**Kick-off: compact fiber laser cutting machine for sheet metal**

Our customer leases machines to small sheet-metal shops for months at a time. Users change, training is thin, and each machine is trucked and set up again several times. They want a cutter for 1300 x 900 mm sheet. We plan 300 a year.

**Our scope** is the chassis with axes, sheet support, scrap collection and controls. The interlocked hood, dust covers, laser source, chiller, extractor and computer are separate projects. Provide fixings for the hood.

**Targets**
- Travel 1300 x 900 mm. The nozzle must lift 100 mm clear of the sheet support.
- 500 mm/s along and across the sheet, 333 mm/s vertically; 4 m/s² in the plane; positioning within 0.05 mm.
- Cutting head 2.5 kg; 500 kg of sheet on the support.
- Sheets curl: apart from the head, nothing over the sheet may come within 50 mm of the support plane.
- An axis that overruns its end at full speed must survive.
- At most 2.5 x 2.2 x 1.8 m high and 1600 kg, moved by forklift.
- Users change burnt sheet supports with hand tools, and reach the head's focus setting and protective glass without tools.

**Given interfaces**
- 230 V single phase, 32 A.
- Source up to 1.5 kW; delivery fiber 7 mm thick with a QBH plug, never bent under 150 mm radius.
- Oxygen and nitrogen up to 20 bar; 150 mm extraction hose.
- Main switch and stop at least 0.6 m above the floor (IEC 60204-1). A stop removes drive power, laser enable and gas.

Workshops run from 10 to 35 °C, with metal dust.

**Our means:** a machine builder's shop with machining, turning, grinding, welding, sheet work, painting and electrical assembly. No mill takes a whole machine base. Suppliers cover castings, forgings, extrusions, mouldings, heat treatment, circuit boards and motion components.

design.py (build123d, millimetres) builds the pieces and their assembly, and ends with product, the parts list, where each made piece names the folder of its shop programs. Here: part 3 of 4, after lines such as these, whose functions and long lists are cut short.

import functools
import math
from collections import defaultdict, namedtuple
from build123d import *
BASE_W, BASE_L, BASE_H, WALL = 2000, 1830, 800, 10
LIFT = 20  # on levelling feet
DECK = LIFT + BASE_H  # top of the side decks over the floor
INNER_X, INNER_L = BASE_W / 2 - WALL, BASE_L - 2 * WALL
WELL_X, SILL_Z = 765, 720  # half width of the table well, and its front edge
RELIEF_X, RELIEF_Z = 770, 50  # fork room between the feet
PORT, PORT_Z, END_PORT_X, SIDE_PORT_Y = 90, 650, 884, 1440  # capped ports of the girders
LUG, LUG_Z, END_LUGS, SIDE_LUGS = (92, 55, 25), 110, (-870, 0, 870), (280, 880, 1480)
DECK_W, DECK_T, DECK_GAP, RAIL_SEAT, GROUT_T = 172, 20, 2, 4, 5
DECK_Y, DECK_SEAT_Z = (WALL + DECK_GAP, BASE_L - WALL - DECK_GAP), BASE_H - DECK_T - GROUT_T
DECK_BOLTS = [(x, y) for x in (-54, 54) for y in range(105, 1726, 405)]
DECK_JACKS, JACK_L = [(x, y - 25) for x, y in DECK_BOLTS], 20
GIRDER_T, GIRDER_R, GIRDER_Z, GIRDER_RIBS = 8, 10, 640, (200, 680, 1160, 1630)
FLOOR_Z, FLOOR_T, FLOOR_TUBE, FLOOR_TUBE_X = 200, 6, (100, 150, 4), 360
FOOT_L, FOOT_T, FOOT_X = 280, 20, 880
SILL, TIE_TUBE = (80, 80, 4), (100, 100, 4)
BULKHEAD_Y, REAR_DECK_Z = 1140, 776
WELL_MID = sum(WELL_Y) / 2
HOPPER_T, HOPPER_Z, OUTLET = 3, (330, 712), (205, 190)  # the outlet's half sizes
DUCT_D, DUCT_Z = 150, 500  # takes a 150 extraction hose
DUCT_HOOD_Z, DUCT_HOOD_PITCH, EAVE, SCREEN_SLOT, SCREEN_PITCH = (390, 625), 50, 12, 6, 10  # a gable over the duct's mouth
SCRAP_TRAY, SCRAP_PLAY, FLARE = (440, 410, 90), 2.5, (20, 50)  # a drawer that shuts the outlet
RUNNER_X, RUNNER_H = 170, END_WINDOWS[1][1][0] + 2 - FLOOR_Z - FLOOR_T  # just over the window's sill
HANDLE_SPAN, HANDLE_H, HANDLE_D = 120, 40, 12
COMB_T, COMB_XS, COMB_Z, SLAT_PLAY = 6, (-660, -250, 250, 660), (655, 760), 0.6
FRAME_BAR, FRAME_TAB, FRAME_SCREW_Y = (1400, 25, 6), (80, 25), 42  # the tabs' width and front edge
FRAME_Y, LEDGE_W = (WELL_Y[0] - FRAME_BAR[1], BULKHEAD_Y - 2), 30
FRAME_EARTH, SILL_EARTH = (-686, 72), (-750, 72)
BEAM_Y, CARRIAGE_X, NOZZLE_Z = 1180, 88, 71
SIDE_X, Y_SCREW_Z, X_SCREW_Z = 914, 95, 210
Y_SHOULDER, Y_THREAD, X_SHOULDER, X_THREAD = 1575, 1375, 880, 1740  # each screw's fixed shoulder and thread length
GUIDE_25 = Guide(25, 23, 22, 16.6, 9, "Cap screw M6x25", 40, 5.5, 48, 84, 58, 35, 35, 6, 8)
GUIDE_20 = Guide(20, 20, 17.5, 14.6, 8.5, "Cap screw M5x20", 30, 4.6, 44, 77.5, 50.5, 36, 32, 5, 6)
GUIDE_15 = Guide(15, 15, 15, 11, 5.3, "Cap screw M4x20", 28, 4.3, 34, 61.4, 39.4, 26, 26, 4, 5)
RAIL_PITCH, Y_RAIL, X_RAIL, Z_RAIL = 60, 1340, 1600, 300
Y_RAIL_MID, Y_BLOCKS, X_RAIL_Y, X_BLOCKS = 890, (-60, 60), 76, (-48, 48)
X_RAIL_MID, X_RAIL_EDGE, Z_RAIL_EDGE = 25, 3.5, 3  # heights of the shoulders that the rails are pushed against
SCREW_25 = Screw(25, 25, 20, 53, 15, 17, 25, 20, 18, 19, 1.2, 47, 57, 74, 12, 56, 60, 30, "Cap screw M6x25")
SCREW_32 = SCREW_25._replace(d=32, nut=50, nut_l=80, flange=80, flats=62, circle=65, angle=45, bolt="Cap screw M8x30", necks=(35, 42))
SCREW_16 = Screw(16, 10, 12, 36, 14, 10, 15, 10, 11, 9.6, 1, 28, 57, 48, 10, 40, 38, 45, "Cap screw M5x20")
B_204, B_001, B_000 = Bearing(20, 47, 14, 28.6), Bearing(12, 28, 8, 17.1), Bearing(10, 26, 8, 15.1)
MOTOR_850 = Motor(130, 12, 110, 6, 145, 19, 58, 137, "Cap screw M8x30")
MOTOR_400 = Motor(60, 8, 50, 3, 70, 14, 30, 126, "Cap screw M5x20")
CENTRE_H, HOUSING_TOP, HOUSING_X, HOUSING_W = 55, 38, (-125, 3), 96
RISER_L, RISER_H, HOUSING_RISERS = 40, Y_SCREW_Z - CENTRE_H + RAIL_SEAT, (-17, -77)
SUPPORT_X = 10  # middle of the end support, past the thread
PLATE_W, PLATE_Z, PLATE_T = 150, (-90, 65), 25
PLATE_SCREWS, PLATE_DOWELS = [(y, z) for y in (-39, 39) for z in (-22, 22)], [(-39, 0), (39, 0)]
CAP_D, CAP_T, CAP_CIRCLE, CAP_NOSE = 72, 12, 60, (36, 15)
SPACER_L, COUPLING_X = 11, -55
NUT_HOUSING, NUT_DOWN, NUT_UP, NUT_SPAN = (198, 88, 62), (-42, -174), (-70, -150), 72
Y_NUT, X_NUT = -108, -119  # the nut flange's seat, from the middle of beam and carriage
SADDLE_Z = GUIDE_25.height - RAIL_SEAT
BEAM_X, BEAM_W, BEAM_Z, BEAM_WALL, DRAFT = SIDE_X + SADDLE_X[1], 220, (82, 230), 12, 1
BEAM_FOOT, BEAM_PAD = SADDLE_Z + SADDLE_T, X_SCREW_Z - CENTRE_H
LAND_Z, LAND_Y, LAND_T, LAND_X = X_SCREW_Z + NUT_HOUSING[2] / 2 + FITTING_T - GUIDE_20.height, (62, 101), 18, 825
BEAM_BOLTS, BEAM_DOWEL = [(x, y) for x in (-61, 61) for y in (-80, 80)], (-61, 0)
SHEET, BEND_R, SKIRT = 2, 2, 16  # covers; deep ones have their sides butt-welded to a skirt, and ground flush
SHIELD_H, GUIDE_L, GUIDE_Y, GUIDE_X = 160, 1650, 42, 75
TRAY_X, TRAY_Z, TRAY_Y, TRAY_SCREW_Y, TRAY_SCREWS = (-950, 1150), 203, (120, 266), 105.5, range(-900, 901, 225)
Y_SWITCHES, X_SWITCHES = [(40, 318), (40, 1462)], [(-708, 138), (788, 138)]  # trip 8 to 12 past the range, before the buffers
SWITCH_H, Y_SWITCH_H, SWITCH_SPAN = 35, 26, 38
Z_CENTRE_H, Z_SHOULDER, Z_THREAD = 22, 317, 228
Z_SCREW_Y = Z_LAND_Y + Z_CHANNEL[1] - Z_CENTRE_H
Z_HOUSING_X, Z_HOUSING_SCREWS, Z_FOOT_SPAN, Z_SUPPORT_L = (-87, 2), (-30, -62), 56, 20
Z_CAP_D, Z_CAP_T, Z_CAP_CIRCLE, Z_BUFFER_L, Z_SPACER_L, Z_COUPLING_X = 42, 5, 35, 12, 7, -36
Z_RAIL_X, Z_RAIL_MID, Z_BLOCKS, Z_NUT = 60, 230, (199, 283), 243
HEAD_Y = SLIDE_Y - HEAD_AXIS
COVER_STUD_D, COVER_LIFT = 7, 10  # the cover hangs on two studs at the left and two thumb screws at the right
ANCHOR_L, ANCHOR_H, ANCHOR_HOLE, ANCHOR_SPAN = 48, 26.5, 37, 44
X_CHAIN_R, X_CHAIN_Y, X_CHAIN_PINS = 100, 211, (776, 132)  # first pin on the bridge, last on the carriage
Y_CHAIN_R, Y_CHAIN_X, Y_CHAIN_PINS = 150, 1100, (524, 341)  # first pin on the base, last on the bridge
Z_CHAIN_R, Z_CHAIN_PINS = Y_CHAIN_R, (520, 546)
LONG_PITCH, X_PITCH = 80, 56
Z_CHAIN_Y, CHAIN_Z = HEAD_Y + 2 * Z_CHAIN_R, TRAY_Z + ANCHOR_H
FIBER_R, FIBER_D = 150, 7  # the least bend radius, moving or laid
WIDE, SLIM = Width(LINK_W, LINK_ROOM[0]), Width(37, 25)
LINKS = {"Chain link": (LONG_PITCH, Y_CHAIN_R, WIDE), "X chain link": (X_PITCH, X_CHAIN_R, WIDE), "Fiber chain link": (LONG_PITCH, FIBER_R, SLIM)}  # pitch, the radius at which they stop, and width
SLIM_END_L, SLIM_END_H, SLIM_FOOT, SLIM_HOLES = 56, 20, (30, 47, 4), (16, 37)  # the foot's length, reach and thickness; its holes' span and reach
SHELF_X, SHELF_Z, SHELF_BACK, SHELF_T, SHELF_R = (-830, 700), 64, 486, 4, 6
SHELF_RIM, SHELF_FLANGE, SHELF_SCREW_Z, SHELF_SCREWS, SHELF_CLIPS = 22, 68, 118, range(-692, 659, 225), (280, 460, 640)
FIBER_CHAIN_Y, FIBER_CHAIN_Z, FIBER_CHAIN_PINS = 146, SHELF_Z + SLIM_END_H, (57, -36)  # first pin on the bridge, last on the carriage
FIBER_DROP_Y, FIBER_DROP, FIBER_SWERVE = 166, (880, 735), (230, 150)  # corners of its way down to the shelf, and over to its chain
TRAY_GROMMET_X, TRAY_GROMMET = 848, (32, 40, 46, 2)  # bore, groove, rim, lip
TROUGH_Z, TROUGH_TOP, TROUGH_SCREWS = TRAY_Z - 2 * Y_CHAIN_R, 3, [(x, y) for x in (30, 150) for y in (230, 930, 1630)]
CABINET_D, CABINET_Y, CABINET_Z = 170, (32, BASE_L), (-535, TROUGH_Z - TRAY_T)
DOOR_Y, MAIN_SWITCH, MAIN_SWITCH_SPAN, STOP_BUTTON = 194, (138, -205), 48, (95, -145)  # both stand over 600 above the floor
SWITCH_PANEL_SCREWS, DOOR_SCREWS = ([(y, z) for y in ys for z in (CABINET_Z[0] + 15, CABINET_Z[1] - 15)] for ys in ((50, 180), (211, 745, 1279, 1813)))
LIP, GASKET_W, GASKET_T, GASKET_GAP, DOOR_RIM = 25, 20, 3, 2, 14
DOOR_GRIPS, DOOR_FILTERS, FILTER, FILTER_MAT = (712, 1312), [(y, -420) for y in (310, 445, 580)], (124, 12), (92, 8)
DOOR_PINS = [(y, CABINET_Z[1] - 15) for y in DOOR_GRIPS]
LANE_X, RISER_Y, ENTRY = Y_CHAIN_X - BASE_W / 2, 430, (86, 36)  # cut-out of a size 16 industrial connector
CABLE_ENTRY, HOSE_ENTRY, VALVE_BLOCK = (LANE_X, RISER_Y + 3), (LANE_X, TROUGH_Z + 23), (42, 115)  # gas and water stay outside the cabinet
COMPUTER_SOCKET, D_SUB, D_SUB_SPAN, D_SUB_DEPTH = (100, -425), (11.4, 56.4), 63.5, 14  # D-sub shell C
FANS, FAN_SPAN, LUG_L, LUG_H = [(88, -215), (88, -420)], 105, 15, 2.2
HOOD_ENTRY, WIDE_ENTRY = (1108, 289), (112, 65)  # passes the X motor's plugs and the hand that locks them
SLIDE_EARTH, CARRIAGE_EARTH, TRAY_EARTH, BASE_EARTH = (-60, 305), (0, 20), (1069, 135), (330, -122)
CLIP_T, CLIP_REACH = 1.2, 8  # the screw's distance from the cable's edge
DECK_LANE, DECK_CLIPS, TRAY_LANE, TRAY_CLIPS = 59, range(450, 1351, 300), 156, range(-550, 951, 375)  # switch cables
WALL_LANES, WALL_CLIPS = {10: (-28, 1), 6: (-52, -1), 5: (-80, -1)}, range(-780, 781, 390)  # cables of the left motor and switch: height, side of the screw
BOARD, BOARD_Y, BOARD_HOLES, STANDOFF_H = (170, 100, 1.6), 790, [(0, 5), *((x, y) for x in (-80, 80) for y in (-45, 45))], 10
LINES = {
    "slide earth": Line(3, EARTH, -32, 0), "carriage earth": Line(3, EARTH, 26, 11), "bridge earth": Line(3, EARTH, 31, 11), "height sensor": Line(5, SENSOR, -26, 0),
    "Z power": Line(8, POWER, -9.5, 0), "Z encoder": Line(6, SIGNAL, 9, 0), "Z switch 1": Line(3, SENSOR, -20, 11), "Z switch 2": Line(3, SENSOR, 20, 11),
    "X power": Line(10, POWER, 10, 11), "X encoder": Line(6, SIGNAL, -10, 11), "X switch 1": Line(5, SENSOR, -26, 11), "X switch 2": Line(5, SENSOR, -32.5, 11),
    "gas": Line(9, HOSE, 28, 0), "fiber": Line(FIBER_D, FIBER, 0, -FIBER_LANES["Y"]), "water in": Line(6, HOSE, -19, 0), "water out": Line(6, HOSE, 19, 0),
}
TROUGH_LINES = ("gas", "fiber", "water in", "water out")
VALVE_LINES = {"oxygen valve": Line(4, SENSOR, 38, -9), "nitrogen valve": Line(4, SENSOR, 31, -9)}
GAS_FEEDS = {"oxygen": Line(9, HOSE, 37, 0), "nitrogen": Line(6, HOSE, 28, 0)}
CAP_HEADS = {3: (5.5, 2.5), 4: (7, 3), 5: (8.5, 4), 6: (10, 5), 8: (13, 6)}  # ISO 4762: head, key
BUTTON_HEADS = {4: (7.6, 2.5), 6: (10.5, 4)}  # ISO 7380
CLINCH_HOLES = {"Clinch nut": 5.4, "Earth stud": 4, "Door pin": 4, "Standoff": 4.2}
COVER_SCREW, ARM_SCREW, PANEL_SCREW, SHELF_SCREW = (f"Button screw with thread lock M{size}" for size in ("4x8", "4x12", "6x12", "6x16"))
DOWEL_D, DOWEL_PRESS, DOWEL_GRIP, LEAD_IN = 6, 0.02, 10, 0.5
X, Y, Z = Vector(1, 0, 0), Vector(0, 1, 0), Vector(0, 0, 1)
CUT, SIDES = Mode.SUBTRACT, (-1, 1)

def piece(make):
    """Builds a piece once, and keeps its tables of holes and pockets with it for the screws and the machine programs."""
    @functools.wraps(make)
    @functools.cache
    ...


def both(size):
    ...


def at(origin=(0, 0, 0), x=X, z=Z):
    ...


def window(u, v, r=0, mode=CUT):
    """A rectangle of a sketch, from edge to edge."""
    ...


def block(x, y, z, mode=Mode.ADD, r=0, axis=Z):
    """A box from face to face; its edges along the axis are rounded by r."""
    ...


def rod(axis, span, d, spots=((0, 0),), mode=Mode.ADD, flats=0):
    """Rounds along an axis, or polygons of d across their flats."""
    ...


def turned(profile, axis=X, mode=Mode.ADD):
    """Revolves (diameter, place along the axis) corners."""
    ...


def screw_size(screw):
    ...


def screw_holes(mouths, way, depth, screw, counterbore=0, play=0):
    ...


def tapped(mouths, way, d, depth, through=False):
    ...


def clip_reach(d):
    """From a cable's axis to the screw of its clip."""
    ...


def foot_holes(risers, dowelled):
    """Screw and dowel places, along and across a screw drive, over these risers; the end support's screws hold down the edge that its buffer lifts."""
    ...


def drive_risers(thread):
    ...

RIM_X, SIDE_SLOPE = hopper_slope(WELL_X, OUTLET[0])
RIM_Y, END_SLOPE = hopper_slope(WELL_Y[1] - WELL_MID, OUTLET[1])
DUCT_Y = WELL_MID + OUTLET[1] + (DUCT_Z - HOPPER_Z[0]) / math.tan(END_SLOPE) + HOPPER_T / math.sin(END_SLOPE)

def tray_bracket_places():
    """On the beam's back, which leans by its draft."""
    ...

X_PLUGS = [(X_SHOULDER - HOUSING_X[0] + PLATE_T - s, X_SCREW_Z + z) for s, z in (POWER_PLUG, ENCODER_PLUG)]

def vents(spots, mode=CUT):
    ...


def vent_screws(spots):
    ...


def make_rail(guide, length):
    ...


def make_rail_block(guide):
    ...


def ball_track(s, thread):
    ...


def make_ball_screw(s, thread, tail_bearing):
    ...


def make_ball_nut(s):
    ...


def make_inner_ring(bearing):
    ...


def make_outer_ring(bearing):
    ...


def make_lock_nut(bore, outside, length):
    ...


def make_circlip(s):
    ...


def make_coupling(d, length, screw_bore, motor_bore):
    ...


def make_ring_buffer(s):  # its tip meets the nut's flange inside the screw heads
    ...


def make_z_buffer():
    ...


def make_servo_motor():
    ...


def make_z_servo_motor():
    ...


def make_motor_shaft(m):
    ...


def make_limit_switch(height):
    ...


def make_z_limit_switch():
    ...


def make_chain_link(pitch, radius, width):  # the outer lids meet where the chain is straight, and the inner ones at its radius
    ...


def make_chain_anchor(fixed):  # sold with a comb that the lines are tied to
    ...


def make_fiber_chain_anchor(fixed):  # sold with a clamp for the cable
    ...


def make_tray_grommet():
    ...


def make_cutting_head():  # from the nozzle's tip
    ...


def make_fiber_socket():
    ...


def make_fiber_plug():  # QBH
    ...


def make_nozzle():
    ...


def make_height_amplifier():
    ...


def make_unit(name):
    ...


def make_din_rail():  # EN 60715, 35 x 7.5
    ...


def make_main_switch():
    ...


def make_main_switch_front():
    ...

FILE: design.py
@piece
def make_p_clip(d):
    t, reach = CLIP_T, clip_reach(d)
    with BuildPart() as clip:
        block((0, reach + 5), both(10), (0, 2 * t))
        rod(Y, both(10), d + 2 * t, [(0, d / 2 + t)])
        rod(Y, both(10), d, [(0, d / 2 + t)], CUT)
        screw_holes([(reach, 0, 2 * t)], -Z, 2 * t, COVER_SCREW, play=-0.1)
    return clip.part


@piece
def make_entry_plate(bores, cut_out=ENTRY):
    """Snaps into its cut-out, and grips a line in each (x, y, d)."""
    with BuildPart() as plate:
        for rim, z in ((4, (0, 5)), (0, (-SHEET, 0)), (0.8, (-SHEET - 2, -SHEET))):
            block(*(both(size + 2 * rim) for size in cut_out), z, r=3 + rim)
        for x, y, d in bores:
            rod(Z, (-SHEET - 2, 5), d, [(x, y)], CUT)
    return plate.part


@piece
def make_fan():
    with BuildPart() as fan:
        block(both(120), both(120), (0, 25), r=6)
        rod(Z, (0, 25), 114, mode=CUT)
        rod(Z, (2, 25), 50)
        block(both(116), both(5), (22, 25))
        block(both(5), both(116), (22, 25))
        with PolarLocations(39, 5):
            with Locations(Location((0, 0, 11), (30, 0, 0))):
                Box(32, 22, 1.5)
        tapped([(a, b, 0) for a in both(FAN_SPAN) for b in both(FAN_SPAN)], Z, 4, 8)
    return fan.part


@piece
def make_panel_fitting(neck, neck_l, flats, barrel, height, bore):
    """A gland or socket with a threaded neck."""
    with BuildPart() as fitting:
        rod(Z, (0, 5.5), flats, flats=6)
        turned([(0, -neck_l), (neck, -neck_l), (neck, 0), (barrel, 0), (barrel, height - 3), (barrel - 4, height), (0, height)], Z)
        rod(Z, (-neck_l, height), bore, mode=CUT)
    return fitting.part


@piece
def make_filter_grille():
    (size, height), (mat, mat_t) = FILTER, FILTER_MAT
    with BuildPart() as grille:
        with BuildSketch():
            window(both(size), both(size), 6, Mode.ADD)
            vents([(0, 0)])
        extrude(amount=height)
        block(both(mat), both(mat), (0, mat_t), CUT)
        screw_holes([(*p, height) for p in vent_screws([(0, 0)])], -Z, height, ARM_SCREW, 7)
    return grille.part


@piece
def make_filter_mat():
    size, t = FILTER_MAT
    with BuildPart() as mat:
        block(both(size), both(size), (0, t))
    return mat.part


@piece
def make_cabinet_gasket():  # strips round the switch panel and the door, drawn at their free thickness
    (front, back), (low, top), w = (CABINET_Y[0] + 5, CABINET_Y[1] - 5), (CABINET_Z[0] + 5, CABINET_Z[1] - 5), GASKET_W
    with BuildPart() as gasket:
        block((front, back), (low, top), (0, GASKET_T))
        for opening in ((front + w, DOOR_Y - w), (DOOR_Y + w, back - w)):
            block(opening, (low + w, top - w), (0, GASKET_T), CUT)
        rod(Z, (0, GASKET_T), 5, SWITCH_PANEL_SCREWS + DOOR_SCREWS + DOOR_PINS, CUT)
    return gasket.part


@piece
def make_handle():
    half = HANDLE_SPAN / 2
    with BuildPart() as handle:
        with BuildLine(Plane.XZ) as bow:
            FilletPolyline((-half, 0), (-half, HANDLE_H), (half, HANDLE_H), (half, 0), radius=18)
        with BuildSketch() as section:
            with Locations((-half, 0)):
                Circle(HANDLE_D / 2)
        sweep(section.sketch, bow.wire())
        tapped([(x, 0, 0) for x in both(HANDLE_SPAN)], Z, 6, 13)
    return handle.part


@piece
def make_computer_socket():
    with BuildPart() as socket:
        block(both(12.5), both(69.3), (-6, 0), r=1)
        block(both(10.8), both(55.4), (-D_SUB_DEPTH, 0), r=2)
        block(both(7.9), both(54.8), (0, 6), r=2.5)
        tapped([(0, v, 0) for v in both(D_SUB_SPAN)], -Z, 3, 6, through=True)
    return socket.part


@piece
def make_jack_post():
    with BuildPart() as post:
        rod(Z, (0, 4.5), 5, flats=6)
        rod(Z, (-6, 0), 3)
        rod(Z, (1, 4.5), 2.5, mode=CUT)
    return post.part


@piece
def make_thumb_screw():  # DIN 464; its knurl is left plain
    with BuildPart() as screw:
        turned([(0, -8), (3.2, -8), (4, -7.6), (4, 0), (8, 0), (8, 6), (15.2, 6), (16, 6.4), (16, 9.1), (15.2, 9.5), (0, 9.5)], Z)
    return screw.part


@piece
def make_cover_stud():
    neck = SHEET + 1
    with BuildPart() as stud:
        turned([(0, -6), (3.2, -6), (4, -5.6), (4, 0), (COVER_STUD_D, 0), (COVER_STUD_D, neck), (11, neck), (11, neck + 1), (9, neck + 2), (0, neck + 2)], Z)
        rod(Z, (neck - 0.5, neck + 2), 2.5, mode=CUT, flats=6)
    return stud.part


@piece
def make_jack_screw():
    with BuildPart() as screw:
        turned([(0, -JACK_L), (5.5, -JACK_L), (8, 1.25 - JACK_L), (8, 0), (0, 0)], Z)
        rod(Z, (-5, 0), 4, mode=CUT, flats=6)
    return screw.part


@piece
def make_deck_grout():
    with BuildPart() as grout:
        block(both(DECK_W), DECK_Y, (-GROUT_T, 0))
        rod(Z, (-GROUT_T, 0), 12, DECK_BOLTS + DECK_JACKS, CUT)
    return grout.part


@piece
def make_bearing_cover():  # its spring fingers are drawn at their free size
    with BuildPart() as cover:
        turned([(36.8, -7), (37.4, -7), (38.4, -6), (38.4, 0), (46, 0), (46, 1), (34, 4), (18, 6), (0, 6), (0, 5.2), (18, 5.2), (33, 3.3), (36.8, 1)])
        with BuildSketch(Plane.YZ):
            with PolarLocations(19, 12):
                Rectangle(6, 5)
        extrude(amount=-7, mode=CUT)
    return cover.part


@piece
def make_earth_lug():
    with BuildPart() as lug:
        rod(Z, (0, 0.8), 8.5)
        block((0, LUG_L), both(3.4), (0, 0.8))
        rod(X, (7, LUG_L), 4, [(0, LUG_H)])
        screw_holes([(0, 0, 0.8)], -Z, 0.8, COVER_SCREW, play=-0.2)
    return lug.part


@piece
def make_hex_nut(d, flats, height):
    with BuildPart() as nut:
        rod(Z, (0, height), flats, flats=6)
        rod(Z, (0, height), d, mode=CUT)
    return nut.part


@piece
def make_stop_button():
    with BuildPart() as button:
        turned([(0, -45), (20, -45), (20, -13), (22, -13), (22, 0), (29.5, 0), (29.5, 11), (20, 11), (20, 20), (40, 20), (40, 33), (28, 39), (0, 39)], Z)
    return button.part


@piece
def make_clinch_part(profile):
    with BuildPart() as part:
        turned(profile, Z)
    return part.part


@piece
def make_levelling_foot():
    with BuildPart() as foot:
        turned([(0, 0), (100, 0), (100, 6), (36, 14), (20, 14), (20, 85), (0, 85)], Z)
        rod(Z, (85, 97), 13, flats=6)
    return foot.part


@piece
def make_dowel(length):
    with BuildPart() as dowel:
        rod(Z, (0, length), DOWEL_D)
        chamfer(dowel.edges().filter_by(GeomType.CIRCLE), 0.6)
    return dowel.part


@piece
def make_screw(name):
    d, length = screw_size(name)
    head, key = (CAP_HEADS if name.startswith("Cap") else BUTTON_HEADS)[d]
    crown = [(head, 0.9 * d), (0.9 * head, d)] if name.startswith("Cap") else [(head, 0.1 * d), (0.85 * head, 0.33 * d), (0.5 * head, 0.55 * d)]
    top = crown[-1][1]
    with BuildPart() as screw:
        turned([(0, -length), (0.8 * d, -length), (d, 0.1 * d - length), (d, 0), (head, 0), *crown, (0, top)], Z)
        rod(Z, (0.45 * top, top), key, mode=CUT, flats=6)
    return screw.part


# ======== Parts list
BLACK, WHITE, BRIGHT = "#2b2b2d paint", "#f0f0f2 paint", "anodised aluminium"
PLATE, COLD_ROLLED, ALLOY = "mild steel S235", "steel DC01", "aluminium 6061-T6"
MAKERS, PIECES = {}, {}


def made(material, finish, *names):
    for name in names:
        folder = name.lower().replace(" ", "_")
        MAKERS[name], PIECES[name] = globals()["make_" + folder], {"folder": folder, "material": material, "finish": finish}


def bought(name, maker, sizes, sold_as, material=None, finish=None, grams=None, threads=()):
    MAKERS[name] = functools.partial(maker, *sizes)
    PIECES[name] = {key: value for key, value in dict(bought=sold_as, material=material, finish=finish, grams=grams, threads=list(threads)).items() if value}


def thread(male, d, pitch, axis, start, end, origin=(0, 0, 0)):
    return {"male": male, "d": d, "pitch": pitch, "from": tuple(Vector(origin) + Vector(axis) * start), "to": tuple(Vector(origin) + Vector(axis) * end)}


made(PLATE, BLACK, "Front wall", "Rear wall", "Left wall", "Right wall", "Window frame", "Port cap", "Hood lug", "Side deck", "Girder", "Girder rib", "Floor plate", "Cross tube",
     "Long tube", "Sill tube", "Tie tube", "Foot plate", "Foot rib", "Bulkhead", "Rear deck", "Hopper side", "Hopper front", "Hopper back", "Exhaust duct",
     "Deck seat", "Frame ledge", "Tray runner", "Tray guide")
made(PLATE, "blackened steel", "Slat", "Comb", "Front frame bar", "Rear frame bar", "Duct hood", "Spark screen")  # oiled mill scale; slats and combs meet on bare cut edges
made(PLATE, "ground steel", "Nut spacer", "Z nut spacer")
made(PLATE, WHITE, "End shield", "Chain tray", "Chain trough", "Chain arm", "Tow bracket", "Tray bracket")
made(COLD_ROLLED, "grey steel", "Scrap tray")
made(COLD_ROLLED, WHITE, "Bellows guide", "Left end plate", "Motor hood", "Hood front", "Hood back", "Z housing lid", "Motor hatch", "Z housing side", "Box roof", "Box left side",
     "Box right side", "Chain hanger", "Cabinet shell", "Cabinet front", "Cabinet back", "Cabinet jamb", "Switch panel", "Cabinet door")
made(COLD_ROLLED, "#141415 paint", "Head cover")
made("galvanised steel DX51D", "zinc steel", "Back plate")
made("aluminium A356", WHITE, "Beam")
made(ALLOY, WHITE, "Motor plate", "Saddle", "Right end plate")
made(ALLOY, BRIGHT, "Drive housing", "End support", "Riser", "Nut housing", "Carriage plate", "Gusset", "Z base", "Z drive housing", "Z support", "Z nut block", "Slide plate",
     "Bearing cap", "Support cap", "Z bearing cap")
made("steel C45", "blackened steel", "Bearing spacer", "Z bearing spacer")
made("FR4", "green plastic", "Terminal board")
made(ALLOY, BRIGHT, "X nut housing", "Fiber tow bar")
made("aluminium 5052-H32", BRIGHT, "Fiber shelf")
made(PLATE, WHITE, "Fiber tow arm")
made(PLATE, "#d9a21b paint", "Transport lock")
made("aluminium 5052-H32", "#d9a21b paint", "Transport plate")

for axis_name, guide, length, load, rail_grams, block_grams in (("Y", GUIDE_25, Y_RAIL, 26.5, 4300, 510), ("X", GUIDE_20, X_RAIL, 17.8, 3540, 300), ("Z", GUIDE_15, Z_RAIL, 11.4, 435, 180)):
    sold = f"profile rail and carriage {guide.size}, standard, {length} long, {load} kN"
    bought(f"{axis_name} rail", make_rail, (guide, length), sold, "bearing steel", "ground steel", rail_grams)
    bought(f"{axis_name} rail block", make_rail_block, (guide,), sold, "bearing steel", "ground steel", block_grams)
for axis_name, s, length, tail, load, screw_grams, nut_grams in (("Y", SCREW_25, Y_THREAD, B_204, 16.6, 5100, 658), ("X", SCREW_32, X_THREAD, B_204, 20, 10300, 800), ("Z", SCREW_16, Z_THREAD, B_000, 10.8, 380, 241)):
    track = ball_track(s, length)
    sold = f"ball screw and nut {s.d} x {s.lead}, C5, preloaded, thread {track[1] - track[0]} long, {load} kN"
    bought(f"{axis_name} ball screw", make_ball_screw, (s, length, tail), sold, "bearing steel", "bright steel", screw_grams,
           [thread(True, s.d, s.lead, X, *track), thread(True, s.journal, 1, X, -s.journal_l, s.lock_l - s.journal_l)])
    bought(f"{axis_name} ball nut", make_ball_nut, (s,), sold, "bearing steel", "grey steel", nut_grams, [thread(False, s.d, s.lead, X, s.flange_t - s.nut_l, s.flange_t)])
for number, bearing, sold, inner_grams, outer_grams in (
        ("7204", B_204, "angular contact ball bearing 7204 B 2RS, 20 x 47 x 14, matched", 30, 80), ("6204", B_204, "deep groove ball bearing 6204 2RS, 20 x 47 x 14", 30, 76),
        ("7001", B_001, "angular contact ball bearing 7001 2RS, 12 x 28 x 8, matched", 6, 16), ("6000", B_000, "deep groove ball bearing 6000 2RS, 10 x 26 x 8", 5, 14)):
    bought(f"Bearing {number} inner ring", make_inner_ring, (bearing,), sold, "bearing steel", "ground steel", inner_grams)
    bought(f"Bearing {number} outer ring", make_outer_ring, (bearing,), sold, "bearing steel", "ground steel", outer_grams)
SERVO_850 = "AC servo motor 850 W, 200 V, 5.39 N m, peak 13.8 N m, 1500 rpm, flange 130, with absolute encoder and keyed plugs"
SERVO_400 = "AC servo motor 400 W, 200 V, 1.27 N m, peak 3.8 N m, 3000 rpm, flange 60, with absolute encoder, keyed plugs and 24 V spring brake 1.3 N m"
CHAIN, HEAD = "enclosed drag chain 38 x 74", "fiber laser cutting head 2 kW, collimator 100, focus 125, with capacitive sensor"
# The socket comes with the head, the plug with the source: a rack source of up to 1.5 kW, since the thick cables of larger ones need a radius of 200
QBH = f"QBH bayonet connector of the delivery fiber, socket and plug, on an armoured {FIBER_D} mm cable for a moving bend radius of {FIBER_R}"
FIBER_CHAIN = "enclosed drag chain 38 x 25, for running on its side"
bought("Servo motor", make_servo_motor, (), SERVO_850, "aluminium", "#2a3556 paint", 5300)
bought("Servo motor shaft", make_motor_shaft, (MOTOR_850,), SERVO_850, "steel", "bright steel", 220)
bought("Z servo motor", make_z_servo_motor, (), SERVO_400, "aluminium", "#2a3556 paint", 1550)
bought("Z servo motor shaft", make_motor_shaft, (MOTOR_400,), SERVO_400, "steel", "bright steel", 90)
bought("Coupling", make_coupling, (50, 62, SCREW_25.end, MOTOR_850.shaft), "disc coupling with clamp hubs 50 x 62, bores 17 and 19, 25 N m", "aluminium", "aluminium", 280)
bought("Z coupling", make_coupling, (32, 36, SCREW_16.end, MOTOR_400.shaft), "disc coupling with clamp hubs 32 x 36, bores 10 and 14, 5 N m", "aluminium", "aluminium", 65)
bought("Lock nut", make_lock_nut, (20, 32, 12), "precision bearing lock nut M20x1, self-locking", "steel", "blackened steel", 40, [thread(False, 20, 1, X, -12, 0)])
bought("Z lock nut", make_lock_nut, (12, 22, 10), "precision bearing lock nut M12x1, self-locking", "steel", "blackened steel", 18, [thread(False, 12, 1, X, -10, 0)])

bought("Circlip", make_circlip, (SCREW_25,), "shaft circlip DIN 471 20 x 1.2, groove 19 x 1.3", "spring steel", "blackened steel")
bought("Z circlip", make_circlip, (SCREW_16,), "shaft circlip DIN 471 10 x 1, groove 9.6 x 1.1", "spring steel", "blackened steel")
PIECES["Circlip"]["flexible"] = PIECES["Z circlip"]["flexible"] = True
bought("Ring buffer", make_ring_buffer, (SCREW_25,), "polyurethane ring buffer 58 x 70", "TPU", "#c99a22 plastic", 140)
bought("X ring buffer", make_ring_buffer, (SCREW_32,), "polyurethane ring buffer 58 x 70, bore 36", "TPU", "#c99a22 plastic", 120)
bought("Z buffer", make_z_buffer, (), "polyurethane ring buffer 28 x 12, self-adhesive", "TPU", "#c99a22 plastic", 5)
for switch_name, height in (("Limit switch", SWITCH_H), ("Y limit switch", Y_SWITCH_H)):
    bought(switch_name, make_limit_switch, (height,), f"inductive limit and home switch, block type {height} high, 10 mm on all metals, 24 V NPN NC", "PBT", "light grey plastic", 40)
bought("Z limit switch", make_z_limit_switch, (), "inductive limit and home switch, miniature, 4 mm, 24 V NPN NC", "PBT", "light grey plastic", 3)
for link_name, (pitch, radius, link_width) in LINKS.items():
    sold, grams_a_mm = (CHAIN, 1.7) if link_width == WIDE else (FIBER_CHAIN, 1.0)
    bought(link_name, make_chain_link, LINKS[link_name], f"{sold}, link of pitch {pitch} for bend radius {radius}", "PA6-GF30", "#333436 plastic", round(grams_a_mm * pitch))
bought("Chain fixed end", make_chain_anchor, (True,), CHAIN + ", end link with pins", "PA6-GF30", "#333436 plastic", 60)
bought("Chain moving end", make_chain_anchor, (False,), CHAIN + ", end link with bores", "PA6-GF30", "#333436 plastic", 55)
bought("Fiber chain fixed end", make_fiber_chain_anchor, (True,), FIBER_CHAIN + ", end link with pins and side foot", "PA6-GF30", "#333436 plastic", 28)
bought("Fiber chain moving end", make_fiber_chain_anchor, (False,), FIBER_CHAIN + ", end link with bores and foot", "PA6-GF30", "#333436 plastic", 26)
bought("Tray grommet", make_tray_grommet, (), "open rubber cable grommet, bore 32, for a hole of 40 in 3 mm sheet", "rubber EPDM", "black rubber", 5)
bought("Cutting head", make_cutting_head, (), HEAD, "aluminium", "#303032 paint", 2150, [thread(False, 26, 1, Z, 243, 255)])
bought("Fiber socket", make_fiber_socket, (), QBH, "aluminium", "aluminium", 300, [thread(True, 26, 1, Z, 245, 255)])
bought("Fiber plug", make_fiber_plug, (), QBH, "stainless steel", "bright steel", 120)
bought("Nozzle", make_nozzle, (), "cutting nozzle 28 x 1.5", "copper", "copper", 28, [thread(True, 10, 1.5, Z, 10.5, 15.5)])
bought("Height amplifier", make_height_amplifier, (), "capacitive height sensor amplifier 24 V 1 W", "aluminium", "aluminium", 60)
for unit_name, sold, finish, grams in (
        ("Main breaker", "circuit breaker 2-pole C32 230 V", "white plastic", 220), ("Drive breaker", "circuit breaker 2-pole C20 230 V", "white plastic", 220),
        ("Control breaker", "circuit breaker 2-pole C6 230 V", "white plastic", 220), ("Earth bar", "brass earth bar, 12 ways to 10 mm2", "brass", 120),
        ("Contactor", "contactor 25 A 230 V, coil 24 V 3 W", "grey plastic", 380), ("Safety relay", "two-channel safety relay 24 V 2 W, 8 safety contacts", "yellow plastic", 250),
        ("Mains filter", "mains filter 230 V 6 A", "zinc steel", 200), ("Power supply", "enclosed power supply 230 V to 24 V 108 W, 4.5 A, 129 x 97 x 30", "aluminium", 340),
        ("Height controller", "capacitive height controller 24 V 6 W", "dark grey plastic", 450), ("Servo drive 400 W", "servo drive 230 V 400 W, 2.8 A, peak 9 A, with safe torque off", "dark grey plastic", 900),
        ("Servo drive 1 kW", "servo drive 230 V 1 kW, 7.6 A, peak 17 A, with safe torque off", "dark grey plastic", 1600),
        ("Gas valve block", "gas valve block 25 bar: oxygen and nitrogen solenoid valves 24 V 8 W, with check valves", "brass", 1100)):
    bought(unit_name, make_unit, (unit_name,), sold, None, finish, grams)
bought("Cabinet fan", make_fan, (), "mains axial fan 120 x 120 x 25, 230 V 14 W, 115 m3/h", "aluminium", "black plastic", 330)
bought("DIN rail", make_din_rail, (), "DIN rail 35 x 7.5, cut to length", "steel", "zinc steel")
CAM_SWITCH = "rotary main switch 230 V 32 A, 3-pole, for a padlock, front plate 64, holes 48 apart"
bought("Main switch", make_main_switch, (), CAM_SWITCH, "PA6", "black plastic", 170)
bought("Main switch front", make_main_switch_front, (), CAM_SWITCH, "ABS", "grey plastic", 36)
for fitting, sizes, sold, material, finish in (
        ("Cabinet gland", (16, 7, 19, 18, 23, 10), "nylon cable gland with strain relief, M16 x 1.5, for cables of 4.5 to 10 mm", "PA6", "grey plastic"),
        ("Mains gland", (25, 9, 30, 28, 30, 13), "nylon cable gland with strain relief, M25 x 1.5, for cables of 9 to 17 mm", "PA6", "grey plastic"),
        ("Network socket", (16, 7, 20, 18, 10, 6), "panel socket M12 D-coded, 4 pins, neck M16", "brass", "chrome"),
        ("Console socket", (16, 7, 20, 18, 10, 6), "panel socket M12 A-coded, 8 pins, neck M16", "brass", "chrome"),
        ("Laser socket", (16, 7, 20, 18, 10, 6), "keyed circular panel socket M16, 14 pins", "brass", "chrome")):
    bought(fitting, make_panel_fitting, sizes, sold, material, finish, None, [thread(True, sizes[0], 1.5, Z, -sizes[1], 0)])
for nut_name, d, flats, height in (("Panel nut", 16, 22, 5), ("Mains gland nut", 25, 32, 6)):
    bought(nut_name, make_hex_nut, (d, flats, height), f"gland locknut M{d}x1.5, {flats} across flats", "PA6", "grey plastic", None, [thread(False, d, 1.5, Z, 0, height)])
bought("Emergency stop button", make_stop_button, (), "emergency stop button 22 mm, 40 mm head, twist release, 2 NC", "PA6", "red plastic", 56, [thread(True, 22, 1.5, Z, -13, 0)])
bought("Stop button nut", make_hex_nut, (22, 27, 6), "fixing nut M22x1.5", "PA6", "grey plastic", None, [thread(False, 22, 1.5, Z, 0, 6)])
bought("Computer socket", make_computer_socket, (), "high-density D-sub panel socket, 62 pins, with M3 inserts", "steel", "zinc steel", 22)
bought("Jack post", make_jack_post, (), "D-sub jack post M3 x 6", "brass", "chrome", 1, [thread(True, 3, 0.5, Z, -6, 0)])
bought("Filter grille", make_filter_grille, (), "filter grille for a 120 fan, IP54 with its mat", "PA6", "light grey plastic", 60)
bought("Filter mat", make_filter_mat, (), "air filter mat G3, 92 x 92 x 8", "foam", "white foam", 3)
bought("Cabinet gasket", make_cabinet_gasket, (), "self-adhesive EPDM foam sealing strip 20 x 3, cut to length", "foam", "black rubber", 45)
bought("Handle", make_handle, (), "bow handle 12 x 120, tapped M6", "steel", "blackened steel")
bought("Thumb screw", make_thumb_screw, (), "knurled thumb screw M4 x 8, with collar, head 16 x 9.5", "stainless steel 303", "stainless steel", 8.4, [thread(True, 4, 0.7, Z, -8, 0)])
bought("Cover stud", make_cover_stud, (), "low-head shoulder screw M4, shoulder 7 x 3, with thread lock", "steel", "blackened steel", 3, [thread(True, 4, 0.7, Z, -6, 0)])
bought("Jack screw", make_jack_screw, (), f"ISO4026 M8x{JACK_L}")
bought("Deck grout", make_deck_grout, (), "pourable epoxy chocking resin", "epoxy resin", "#2b2b2d plastic", 2450)
bought("Bearing cover", make_bearing_cover, (), "domed push-in dust cap for a 38 bore", "spring steel", "bright steel", 14)
PIECES["Bearing cover"]["flexible"] = True
HOOD_BORES = [(x - HOOD_ENTRY[0], HOOD_ENTRY[1] - z, LINES[name].d) for (x, z), name in zip(X_PLUGS, ("X power", "X encoder"))]
bought("Hood grommet", make_entry_plate, (tuple(HOOD_BORES), WIDE_ENTRY), "split snap-in multiple cable grommet with strain relief, cut-out 112 x 65", "TPE", "light grey plastic", 60)
ROOF_BORES = [(-u, RISER_Y + v - CABLE_ENTRY[1], d) for name, (d, _, u, v) in (LINES | VALVE_LINES).items() if name not in TROUGH_LINES]
FRONT_BORES = [(u, TROUGH_Z + ANCHOR_H + v - HOSE_ENTRY[1], d) for name, (d, _, u, v) in (LINES | GAS_FEEDS).items() if name in (*TROUGH_LINES[1:], *GAS_FEEDS)]
bought("Cable entry", make_entry_plate, (tuple(ROOF_BORES),), "snap-in multiple cable grommet with strain relief, cut-out 86 x 36", "TPE", "light grey plastic", 25)
bought("Hose entry", make_entry_plate, (tuple(FRONT_BORES),), "split snap-in multiple cable grommet with strain relief, cut-out 86 x 36", "TPE", "light grey plastic", 25)
for d in (*WALL_LANES, FIBER_D):
    bought(f"P-clip {d}", make_p_clip, (d,), f"nylon P-clip {d} mm, 10 wide, M4, black", "PA6", "black plastic")
bought("Earth lug", make_earth_lug, (), "bare crimp ring lug M4 with serrated face, 6 mm2", "copper, tinned", "tin", 1)
bought("Clinch nut", make_clinch_part, (((4, -0.9), (5.4, -0.9), (5.4, 0), (7.9, 0), (7.9, 2), (4, 2)),), "CLINCH M4", None, "zinc steel")
bought("Earth stud", make_clinch_part, (((0, 0), (4, 0), (4, 9.5), (3.1, 10), (0, 10)),), "STUD M4x10", None, "zinc steel")
bought("Door pin", make_clinch_part, (((0, 0), (4, 0), (4, 19.5), (3.1, 20), (0, 20)),), "STUD M4x20", None, "zinc steel")
bought("Standoff", make_clinch_part, (((3, 0), (4.2, 0), (4.2, SHEET + STANDOFF_H), (3, SHEET + STANDOFF_H)),), "STANDOFF M3x12", None, "zinc steel")
bought("Earth nut", make_hex_nut, (4, 7, 5), "ISO10511 M4", None, "zinc steel")
bought("Levelling foot", make_levelling_foot, (), "steel levelling foot M20 x 80, base 100, 2500 kg", "steel", "blackened steel", None, [thread(True, 20, 2.5, Z, 14, 85)])
bought("Foot nut", make_hex_nut, (20, 30, 18), "ISO4032 M20", None, "blackened steel")
for length in (20, 60):
    bought(f"Dowel 6x{length}", make_dowel, (length,), f"ISO2338 6x{length}")
for size in ("3x6", "3x10", "4x12", "4x16", "4x20", "5x16", "5x20", "5x40", "6x20", "6x25", "6x30", "6x40", "8x20", "8x30", "8x35", "8x80", "8x110"):
    bought(f"Cap screw M{size}", make_screw, (f"Cap screw M{size}",), f"ISO4762 M{size}")
for button in (COVER_SCREW, ARM_SCREW, PANEL_SCREW, SHELF_SCREW):
    bought(button, make_screw, (button,), "ISO7380 " + button.split()[-1], None, "zinc steel")

# ======== Assembly, in its order
BASE, CABINET = Pos(0, 0, LIFT), Pos(BASE_W / 2, 0, DECK)
DECKS = {side: Pos(side * SIDE_X, 0, DECK) for side in SIDES}
BRIDGE = Pos(0, BEAM_Y, DECK)
CARRIAGE = BRIDGE * Pos(CARRIAGE_X, 0, 0)
HEAD_AT = CARRIAGE * Pos(0, HEAD_Y, NOZZLE_Z)
Y_DRIVES = {side: DECKS[side] * at((0, Y_SHOULDER, Y_SCREW_Z), -Y) for side in SIDES}
X_DRIVE = BRIDGE * at((X_SHOULDER, 0, X_SCREW_Z), -X)
Z_DRIVE = CARRIAGE * at((0, Z_SCREW_Y, Z_SHOULDER), -Z, -Y)
BACKWARD = Rot(0, 0, 180)
Chain = namedtuple("Chain", "axis frame links pitch radius reach sense bodies closing_pin link ends end_l", defaults=["Chain link", "Chain", ANCHOR_L])
CHAINS = {
    "Y": Chain("Y", at((Y_CHAIN_X, Y_CHAIN_PINS[0], DECK + TROUGH_Z + ANCHOR_H), Y), 21, LONG_PITCH, Y_CHAIN_R, BEAM_Y + Y_CHAIN_PINS[1] - Y_CHAIN_PINS[0], 1, ("base", "bridge"), 5),
    "X": Chain("X", BRIDGE * at((X_CHAIN_PINS[0], X_CHAIN_Y, CHAIN_Z), -X), 28, X_PITCH, X_CHAIN_R, X_CHAIN_PINS[0] - CARRIAGE_X - X_CHAIN_PINS[1], -1, ("bridge", "carriage"), 2, "X chain link"),
    "Z": Chain("Z", CARRIAGE * at((0, Z_CHAIN_Y, Z_CHAIN_PINS[0]), Z, -Y), 7, LONG_PITCH, Z_CHAIN_R, Z_CHAIN_PINS[1] - Z_CHAIN_PINS[0], 1, ("carriage", "slide"), 4),
    "Fiber": Chain("X", BRIDGE * at((FIBER_CHAIN_PINS[0], FIBER_CHAIN_Y, FIBER_CHAIN_Z), -X, Y), 15, LONG_PITCH, FIBER_R, FIBER_CHAIN_PINS[0] - CARRIAGE_X - FIBER_CHAIN_PINS[1], -1,
                   ("bridge", "carriage"), 7, "Fiber chain link", "Fiber chain", SLIM_END_L),
}
PLACES, BODIES, JOINS, JOINTS, COUPLES, LOOPS, MOTORS = defaultdict(list), defaultdict(list), [], [], [], [], {}


def point(frame, *p):
    return (frame * Pos(*p)).position


def direction(frame, way):
    return point(frame, *way) - frame.position


def place(name, body, *places):
    """Enters copies of a piece on a body, and gives their names."""
    names = [f"{name}-{len(PLACES[name]) + k + 1}" for k in range(len(places))]
    PLACES[name] += places
    BODIES[body] += names
    return names


def put(steps, names, way, travel=300):
    steps.append({"put": names, "from": tuple(way), "travel": travel} if steps else {"put": names})
    return names


def fit(steps, name, body, places, way, travel=300):
    return put(steps, place(name, body, *places), way, travel)


def fasten(steps, name, body, places, only=lambda hole: True, screw=None, reach=5):
    """Drives a screw into each of the piece's screw holes."""
    batches = defaultdict(list)
    for frame in places:
        for hole in MAKERS[name]().drillings:
            if hole.screw and only(hole):
                out = -direction(frame, hole.way)
                batches[screw or hole.screw, tuple(round(v, 5) + 0 for v in out)].append(Plane(point(frame, *hole.mouth) - out * hole.extra, z_dir=out).location)
    for (kind, out), seats in batches.items():
        fit(steps, kind, body, seats, out, screw_size(kind)[1] + reach)


def mount(steps, name, body, places, way, travel=300, screw=None):
    names = fit(steps, name, body, places, way, travel)
    fasten(steps, name, body, places, screw=screw)
    return names


def bring(steps, name, bench, way, travel=300):
    """Brings in a group that was built on the bench."""
    steps += [{"group": name, "steps": bench}, {"put": ["@" + name], "from": tuple(way), "travel": travel}]


def join(how, these, those):
    JOINS.extend([a, b, how] for a in these for b in those)


def pair(how, these, those):
    JOINS.extend([a, b, how] for a, b in zip(these, those))


def fit_clinched(bench, name, body, frame, way, far=True):
    """Lays a sheet piece on the bench, and presses its nuts, studs and standoffs in."""
    sheet, batches = fit(bench, name, body, [frame], way), defaultdict(list)
    for hole in MAKERS[name]().drillings:
        if hole.kind in CLINCH_HOLES:
            out = direction(frame, hole.way) * (1 if far else -1)
            face = point(frame, *hole.mouth) + out * hole.depth * far
            batches[hole.kind, tuple(round(v) for v in out)].append(Plane(face, z_dir=out if hole.kind == "Clinch nut" else -out).location)
    for (kind, out), seats in batches.items():
        join("press", fit(bench, kind, body, seats, out, 15), sheet)
    return sheet


def mount_clinched(steps, name, body, frame, way):
    bench = []
    fit_clinched(bench, name, body, frame, way)
    bring(steps, name.lower(), bench, way)
    fasten(steps, name, body, [frame])


def bond(steps, frame):
    """An earth lug and its nut on a stud."""
    for name, z in (("Earth lug", 0), ("Earth nut", 0.8)):
        fit(steps, name, "base", [frame * Pos(0, 0, z)], direction(frame, Z), 15)


def weld_base(steps):
    def lay(name, places, way, travel=900):
        return fit(steps, name, "base", [BASE * p for p in places], way, travel)

    corners = [(side, y) for side in SIDES for y in (WALL + FOOT_L / 2, BASE_L - WALL - FOOT_L / 2)]
    tube_z, tube_y = FLOOR_Z - FLOOR_TUBE[1] / 2, WALL + FOOT_L - FLOOR_TUBE[0] / 2
    floor = lay("Floor plate", [Pos(0, 0, FLOOR_Z)], Z)
    cross = lay("Cross tube", [Pos(0, y, tube_z) for y in (tube_y, BASE_L - tube_y)], -Z)
    join("weld", cross, floor)
    join("weld", lay("Long tube", [at((side * FLOOR_TUBE_X, BASE_L / 2, tube_z), Y) for side in SIDES], -Z), floor + cross)
    ribs = lay("Foot rib", [at((side * (RELIEF_X + WALL / 2), y, FOOT_T), Y, X) for side, y in corners], -Z)
    join("weld", ribs, floor)
    pair("weld", ribs, cross * 2)
    feet = lay("Foot plate", [Pos(side * FOOT_X, y, 0) for side, y in corners], -Z)
    pair("weld", feet, ribs)
    bulkhead = lay("Bulkhead", [at((0, BULKHEAD_Y + GIRDER_T, 0), X, -Y)], Z)
    join("weld", bulkhead, floor)
    runners = lay("Tray runner", [Pos(side * RUNNER_X, 0, FLOOR_Z + FLOOR_T) for side in SIDES], Z)
    guide = lay("Tray guide", [Pos(0, WELL_MID, FLOOR_Z + FLOOR_T)], Z)
    join("weld", runners + guide, floor)
    girders, walls, seats, girder_ribs = [], [], [], {}
    for side, wall in zip(SIDES, ("Left wall", "Right wall")):
        girders += lay("Girder", [at((side * WELL_X, BASE_L / 2, GIRDER_Z), side * X)], Z)
        girder_ribs[side] = lay("Girder rib", [at((side * (WELL_X + GIRDER_T), y + side * GIRDER_T / 2, GIRDER_Z + GIRDER_T), side * X, -side * Y) for y in GIRDER_RIBS], side * X)
        seats += lay("Deck seat", [at((side * SIDE_X, BASE_L / 2, DECK_SEAT_Z), side * X)], side * X)
        walls += lay(wall, [at((side * (INNER_X + WALL / 2) - WALL / 2, 0, 0), Y, X)], side * X)
        join("weld", girders[-1:], bulkhead + girder_ribs[side])
        join("weld", seats[-1:], girders[-1:] + girder_ribs[side] + walls[-1:])
        join("weld", walls[-1:], floor + bulkhead + girders[-1:] + feet[side + 1:side + 3])
    sill = lay("Sill tube", [Pos(0, WALL + SILL[0] / 2, SILL_Z - SILL[1] / 2)], Z)
    tie = lay("Tie tube", [Pos(0, SIDE_PORT_Y, REAR_DECK_Z - TIE_TUBE[1] / 2)], Z)
    join("weld", sill + tie, girders)

    def leaning(turn, outlet, slope):
        return Pos(0, WELL_MID, HOPPER_Z[0]) * Rot(0, 0, turn) * Pos(0, outlet, 0) * Rot(math.degrees(slope), 0, 0)

    slopes = lay("Hopper side", [leaning(-90 * side, OUTLET[0], SIDE_SLOPE) for side in SIDES], Z)
    ends = lay("Hopper front", [leaning(180, OUTLET[1], END_SLOPE)], Z) + lay("Hopper back", [leaning(0, OUTLET[1], END_SLOPE)], Z)
    pair("weld", slopes + ends, girders + sill + bulkhead)
    join("weld", slopes, ends + guide)
    join("weld", lay("Exhaust duct", [Pos(0, DUCT_Y, DUCT_Z)], Y, 1100), ends[1:] + bulkhead)
    ridge = Pos(0, WELL_MID + OUTLET[1] + (DUCT_HOOD_Z[0] - HOPPER_Z[0]) / math.tan(END_SLOPE), DUCT_HOOD_Z[1])
    screen = lay("Spark screen", [ridge * at((0, EAVE, 0), X, -Y)], Z)
    for side in SIDES:
        join("weld", lay("Duct hood", [ridge * Rot(0, side * DUCT_HOOD_PITCH, 0) * at((0, 0, HOPPER_T / 2), Y, -side * Z)], Z), screen + ends[1:])
    join("weld", lay("Frame ledge", [Pos(0, BULKHEAD_Y, SILL_Z)], Z), bulkhead + girders)
    for name, side, face in (("Front wall", -1, 0), ("Rear wall", 1, BASE_L)):
        inside = max(face, WALL)
        wall = lay(name, [at((0, inside, 0), X, -Y)], side * Y)
        join("weld", wall, floor + girders + seats + walls + feet[side > 0::2] + (sill if side < 0 else []))
        join("weld", lay("Port cap", [at((x, inside, PORT_Z), X, -Y) for x in both(2 * END_PORT_X)], side * Y), wall)
        join("weld", lay("Hood lug", [at((x, face, LUG_Z), side * X) for x in END_LUGS], side * Y), wall)
    join("weld", lay("Window frame", [at((-BASE_W / 2, 0, 0), Y, X)], -X), walls[:1])
    join("weld", lay("Rear deck", [Pos(0, BULKHEAD_Y, REAR_DECK_Z)], Z), girders + bulkhead + wall)
    for side, wall in zip(SIDES, walls):
        join("weld", lay("Port cap", [at((side * (INNER_X + WALL / 2) - WALL / 2, SIDE_PORT_Y, PORT_Z), Y, X)], side * X), [wall])
        join("weld", lay("Hood lug", [at((side * BASE_W / 2, y, LUG_Z), -side * Y) for y in SIDE_LUGS], side * X), [wall])
    fit(steps, "Levelling foot", "base", [Pos(side * FOOT_X, y, 0) for side, y in corners], -Z)
    for side, y in corners:  # through the foot pockets
        steps.append({"put": place("Foot nut", "base", BASE * Pos(side * FOOT_X, y, FOOT_T)), "path": [(0, 0, 65), (side * 300, 0, 0)]})
    return seats


def fit_decks(steps, seats):
    """Jacks and bolts set both rail seats into one plane, with their shoulders parallel, within 0.02 a metre; the grout keeps them so."""
    for deck, deck_seat in zip(DECKS.values(), seats):
        plate = fit(steps, "Side deck", "base", [deck], Z)
        fit(steps, "Jack screw", "base", [deck * Pos(*p, JACK_L - DECK_T - GROUT_T) for p in DECK_JACKS], Z, 30)
        fasten(steps, "Side deck", "base", [deck])
        grout = place("Deck grout", "base", deck * Pos(0, 0, -DECK_T))
        steps.append({"put": grout, "in_place": "poured"})
        join("glue", grout, plate + [deck_seat])


def fit_slat_frame(steps):
    bench, sill = [], BASE * Pos(0, 0, SILL_Z)
    bars = fit(bench, "Front frame bar", "base", [sill], Z)
    combs = fit(bench, "Comb", "base", [BASE * at((x, 0, 0), Y, X) for x in COMB_XS], Z)
    join("weld", combs, bars + fit(bench, "Rear frame bar", "base", [sill * Pos(0, FRAME_Y[1], 0)], -Z))
    bring(steps, "slat frame", bench, Z)
    fasten(steps, "Front frame bar", "base", [sill])
    mount(steps, "Earth lug", "base", [sill * at((*FRAME_EARTH, FRAME_BAR[2]), -X), sill * Pos(*SILL_EARTH, 0)], Z)
    return combs


def fit_scrap_tray(steps):
    bench, frame, (_, length, height) = [], BASE * Pos(0, WELL_MID, FLOOR_Z + FLOOR_T + RUNNER_H), SCRAP_TRAY
    tray = fit(bench, "Scrap tray", "base", [frame], Z)
    for side in SIDES:
        fit(bench, "Handle", "base", [frame * at((0, side * length / 2, height - 25), X, side * Y)], side * Y)
    fasten(bench, "Scrap tray", "base", [frame])
    bring(steps, "scrap tray", bench, -Y, 1000)
    join("rests", tray, ["Tray runner-1", "Tray runner-2"])


def fit_bearing(steps, number, frame, body, spindle, way):
    rings = place(f"Bearing {number} outer ring", body, frame) + place(f"Bearing {number} inner ring", spindle, frame)
    return put(steps, rings, way, 100)


def turn_screw(spindle, frame, body, axis_name, s, screw, nut, motor):
    """The screw, with all that turns with it, follows its axis."""
    JOINTS.append({"name": spindle, "type": "hinge", "on": body, "moves": spindle, "at": tuple(frame.position), "axis": tuple(direction(frame, X))})
    COUPLES.append({"follows": spindle, "drive": axis_name, "ratio": 360 / s.lead, "between": screw + nut, "unit": True})
    MOTORS[spindle] = motor


def fit_screw_drive(steps, axis_name, spindle, frame, length, nut_x, body, driven, foot_screw):
    """Builds a drive of X or Y on the bench, clocks its screw parallel to the rail and screws it down; then its feet are reamed and pinned."""
    bench, tail, along = [], [], direction(frame, X)
    s, carrier, buffer = {"Y": (SCREW_25, "Nut housing", "Ring buffer"), "X": (SCREW_32, "X nut housing", "X ring buffer")}[axis_name]
    plate, support, nut_at = frame * Pos(HOUSING_X[0] - PLATE_T, 0, 0), frame * Pos(length + SUPPORT_X, 0, 0), frame * Pos(nut_x, 0, 0)
    housing = fit(bench, "Drive housing", body, [frame], Z)
    inner = [fit_bearing(bench, "7204", frame * Pos(-k * B_204.width, 0, 0), body, spindle, along)[1] for k in (2, 1)]
    cap = mount(bench, "Bearing cap", body, [frame * Pos(HOUSING_X[1], 0, 0)], along)
    join("snap", fit(bench, buffer, body, [frame * Pos(HOUSING_X[1] + CAP_T, 0, 0)], along), cap)
    screw = fit(bench, f"{axis_name} ball screw", spindle, [frame], along)
    join("press", inner, screw)  # all inner rings are push fits on h6 journals, held by lock nut or circlip
    for name in ("Bearing spacer", "Lock nut"):
        fit(bench, name, spindle, [frame * Pos(-2 * B_204.width - SPACER_L, 0, 0)], -along)
    coupling = fit(bench, "Coupling", spindle, [frame * Pos(COUPLING_X, 0, 0)], -along)
    mount(bench, "Motor plate", body, [plate], -along)  # its pilot is clocked from the screw's end, then it is reamed and pinned
    join("press", fit(bench, "Dowel 6x20", body, [frame * at((HOUSING_X[0] - DOWEL_GRIP, *p), Y, X) for p in PLATE_DOWELS], -along), housing)
    motor = put(bench, place("Servo motor", body, plate) + place("Servo motor shaft", spindle, plate), -along)
    fasten(bench, "Servo motor", body, [plate])
    join("clamp", coupling, screw + motor[1:])
    fit(bench, carrier, driven, [nut_at], along, length)
    nut = mount(bench, f"{axis_name} ball nut", driven, [nut_at], along, length)
    end_support = fit(tail, "End support", body, [support], Z)
    join("press", fit_bearing(tail, "6204", frame * Pos(length, 0, 0), body, spindle, -along)[1:], screw)
    cap = mount(tail, "Support cap", body, [support * Pos(-RISER_L / 2, 0, 0) * BACKWARD], -along)
    join("snap", fit(tail, buffer, body, [support * Pos(-RISER_L / 2 - CAP_T, 0, 0) * BACKWARD], -along), cap)
    bring(bench, spindle + " support", tail, along)
    fit(bench, "Circlip", spindle, [frame * Pos(length + B_204.width, 0, 0)], along)
    join("press", fit(bench, "Bearing cover", body, [support * Pos(RISER_L / 2, 0, 0)], along), end_support)
    bring(steps, spindle + " drive", bench, Z, 400)
    fasten(steps, "Drive housing", body, [frame], screw=foot_screw)
    fasten(steps, "End support", body, [support], screw=foot_screw)
    turn_screw(spindle, frame, body, axis_name, s, screw, nut, motor)
    return nut_at


def fit_y_axis(steps):
    for side, hand in zip(SIDES, ("left", "right")):
        deck, drive, nut_x = DECKS[side], Y_DRIVES[side], Y_SHOULDER - BEAM_Y - Y_NUT
        mount(steps, "Y rail", "base", [deck * at((0, Y_RAIL_MID, -RAIL_SEAT), Y)], Z)
        for y in Y_BLOCKS:
            fit(steps, "Y rail block", "bridge", [deck * at((0, BEAM_Y + y, -RAIL_SEAT), Y * y)], Y, 800)
        saddle = mount(steps, "Saddle", "bridge", [deck * at((0, BEAM_Y, SADDLE_Z), side * X)], Z)
        fit(steps, "Nut spacer", "bridge", [drive * Pos(nut_x, 0, BEAM_FOOT - Y_SCREW_Z)], Z)
        fit(steps, "Riser", "base", [drive * Pos(x, 0, -Y_SCREW_Z - RAIL_SEAT) for x in drive_risers(Y_THREAD)], Z)
        nut_at = fit_screw_drive(steps, "Y", f"{hand} Y screw", drive, Y_THREAD, nut_x, "base", "bridge", "Cap screw M8x80")
        fasten(steps, "Nut housing", "bridge", [nut_at])
        dowels = [drive * Pos(*p, -CENTRE_H - (RISER_H + 60) / 2) for p in foot_holes(drive_risers(Y_THREAD), 2)[1]]
        join("press", fit(steps, "Dowel 6x60", "base", dowels, Z), [f"Side deck-{1 + (side > 0)}"])
        mount(steps, "Bellows guide", "base", [deck * at((s * GUIDE_X, GUIDE_Y + GUIDE_L / 2, 0), s * X) for s in SIDES], -Y, 1800)
        mount(steps, "End shield", "base", [deck], Z)
    join("press", saddle, fit(steps, "Dowel 6x20", "bridge", [BRIDGE * Pos(SIDE_X + BEAM_DOWEL[0], BEAM_DOWEL[1], BEAM_FOOT - DOWEL_GRIP)], Z))
    mount(steps, "Y limit switch", "base", [DECKS[side] * at((*Y_SWITCHES[end], 0), Y) for side, end in ((1, 0), (1, 1), (-1, 1))], Z, 20)  # each side homes at the rear
    mount(steps, "P-clip 5", "base", [DECKS[1] * at((DECK_LANE, y, 0), -X) for y in DECK_CLIPS], Z, 20)
    for d, (z, side) in WALL_LANES.items():
        mount(steps, f"P-clip {d}", "base", [at((x, BASE_L, DECK + z), side * Z, Y) for x in WALL_CLIPS], Y, 20)


def fit_fiber_shelf(steps):
    bench = []
    fit_clinched(bench, "Fiber shelf", "bridge", BRIDGE, Y)
    anchor_chain(bench, "Fiber", 0)
    mount(bench, f"P-clip {FIBER_D}", "bridge", [BRIDGE * at((x, FIBER_DROP_Y, SHELF_Z), Y) for x in SHELF_CLIPS], Z, screw=ARM_SCREW)
    bring(steps, "fiber shelf", bench, Y, 200)
    fasten(steps, "Fiber shelf", "bridge", [BRIDGE])
    fit(steps, "Tray grommet", "bridge", [BRIDGE * Pos(TRAY_GROMMET_X, FIBER_DROP_Y, TRAY_Z)], Z, 20)

def fit_bridge(steps):
    beam = mount(steps, "Beam", "bridge", [BRIDGE], Z)
    mount(steps, "X rail", "bridge", [BRIDGE * Pos(X_RAIL_MID, side * X_RAIL_Y, LAND_Z) for side in SIDES], Z)  # the front one is clocked from the rear one
    for x in X_BLOCKS:
        fit(steps, "X rail block", "carriage", [CARRIAGE * at((x, side * X_RAIL_Y, LAND_Z), X * x) for side in SIDES], X, 1100)
    nut_at = fit_screw_drive(steps, "X", "X screw", X_DRIVE, X_THREAD, X_SHOULDER - CARRIAGE_X - X_NUT, "bridge", "carriage", "Cap screw M8x35")
    fit(steps, "Nut spacer", "carriage", [nut_at * Pos(0, 0, NUT_HOUSING[2] / 2)], Z)
    join("press", fit(steps, "Dowel 6x20", "bridge", [X_DRIVE * Pos(*p, -CENTRE_H - DOWEL_GRIP) for p in foot_holes(drive_risers(X_THREAD), 2)[1]], Z), beam)
    mount(steps, "Left end plate", "bridge", [BRIDGE * Pos(-BEAM_X, 0, 0)], -X)
    mount(steps, "Right end plate", "bridge", [BRIDGE * Pos(BEAM_X, 0, 0)], X)
    mount_clinched(steps, "Chain tray", "bridge", BRIDGE, Y)
    mount(steps, "Tray bracket", "bridge", [BRIDGE * p for p in tray_bracket_places()], Y, 170)
    fit_fiber_shelf(steps)
    mount(steps, "P-clip 5", "bridge", [BRIDGE * at((x, TRAY_LANE, TRAY_Z), -Y) for x in TRAY_CLIPS], Z)
    mount(steps, "Limit switch", "bridge", [BRIDGE * Pos(*p, TRAY_Z) for p in X_SWITCHES], Z)
    bench, end = [], [BRIDGE * Pos(BEAM_X, 0, 0)]
    join("weld", fit(bench, "Motor hood", "bridge", end, X), fit(bench, "Hood front", "bridge", end, -Y) + fit(bench, "Hood back", "bridge", end, Y))
    bring(steps, "motor hood", bench, X)
    for name in ("Hood front", "Hood back"):
        fasten(steps, name, "bridge", end)
    fit(steps, "Hood grommet", "bridge", [BRIDGE * at((HOOD_ENTRY[0], BEAM_W / 2, HOOD_ENTRY[1]), X, Y)], Y)  # closes round the leads once they are plugged in
    mount(steps, "Earth lug", "bridge", [BRIDGE * at((*TRAY_EARTH, TRAY_Z), Y)], Z)


def fit_z_drive(steps):
    def on(x):
        return Z_DRIVE * Pos(x, 0, 0)

    bench, spindle, nut_at = [], "Z screw", on(Z_SHOULDER - Z_NUT)
    fit(bench, "Z drive housing", "carriage", [Z_DRIVE], Z)
    inner = [fit_bearing(bench, "7001", on(-k * B_001.width), "carriage", spindle, -Z)[1] for k in (2, 1)]
    cap = mount(bench, "Z bearing cap", "carriage", [on(Z_HOUSING_X[1])], -Z)
    join("glue", fit(bench, "Z buffer", "carriage", [on(Z_HOUSING_X[1] + Z_CAP_T)], -Z), cap)
    screw = fit(bench, "Z ball screw", spindle, [Z_DRIVE], -Z)
    for name in ("Z bearing spacer", "Z lock nut"):
        fit(bench, name, spindle, [on(-2 * B_001.width - Z_SPACER_L)], Z)
    coupling = fit(bench, "Z coupling", spindle, [on(Z_COUPLING_X)], Z)
    motor = put(bench, place("Z servo motor", "carriage", on(Z_HOUSING_X[0])) + place("Z servo motor shaft", spindle, on(Z_HOUSING_X[0])), Z)
    fasten(bench, "Z servo motor", "carriage", [on(Z_HOUSING_X[0])])
    join("clamp", coupling, screw + motor[1:])
    runner = []
    fit(runner, "Z nut block", "slide", [nut_at], Z)
    nut = mount(runner, "Z ball nut", "slide", [nut_at * BACKWARD], Z)
    bring(bench, "Z nut", runner, -Z)
    buffer = fit(bench, "Z buffer", "carriage", [on(Z_THREAD - Z_SUPPORT_L / 2 - Z_BUFFER_L)], -Z)
    join("glue", buffer, fit(bench, "Z support", "carriage", [on(Z_THREAD)], -Z))
    inner += fit_bearing(bench, "6000", on(Z_THREAD), "carriage", spindle, -Z)[1:]
    join("press", inner, screw)
    fit(bench, "Z circlip", spindle, [on(Z_THREAD + B_000.width)], -Z)
    bring(steps, "Z drive", bench, -Y)
    fasten(steps, "Z drive housing", "carriage", [Z_DRIVE])
    fasten(steps, "Z support", "carriage", [on(Z_THREAD)])
    turn_screw(spindle, Z_DRIVE, "carriage", "Z", SCREW_16, screw, nut, motor)
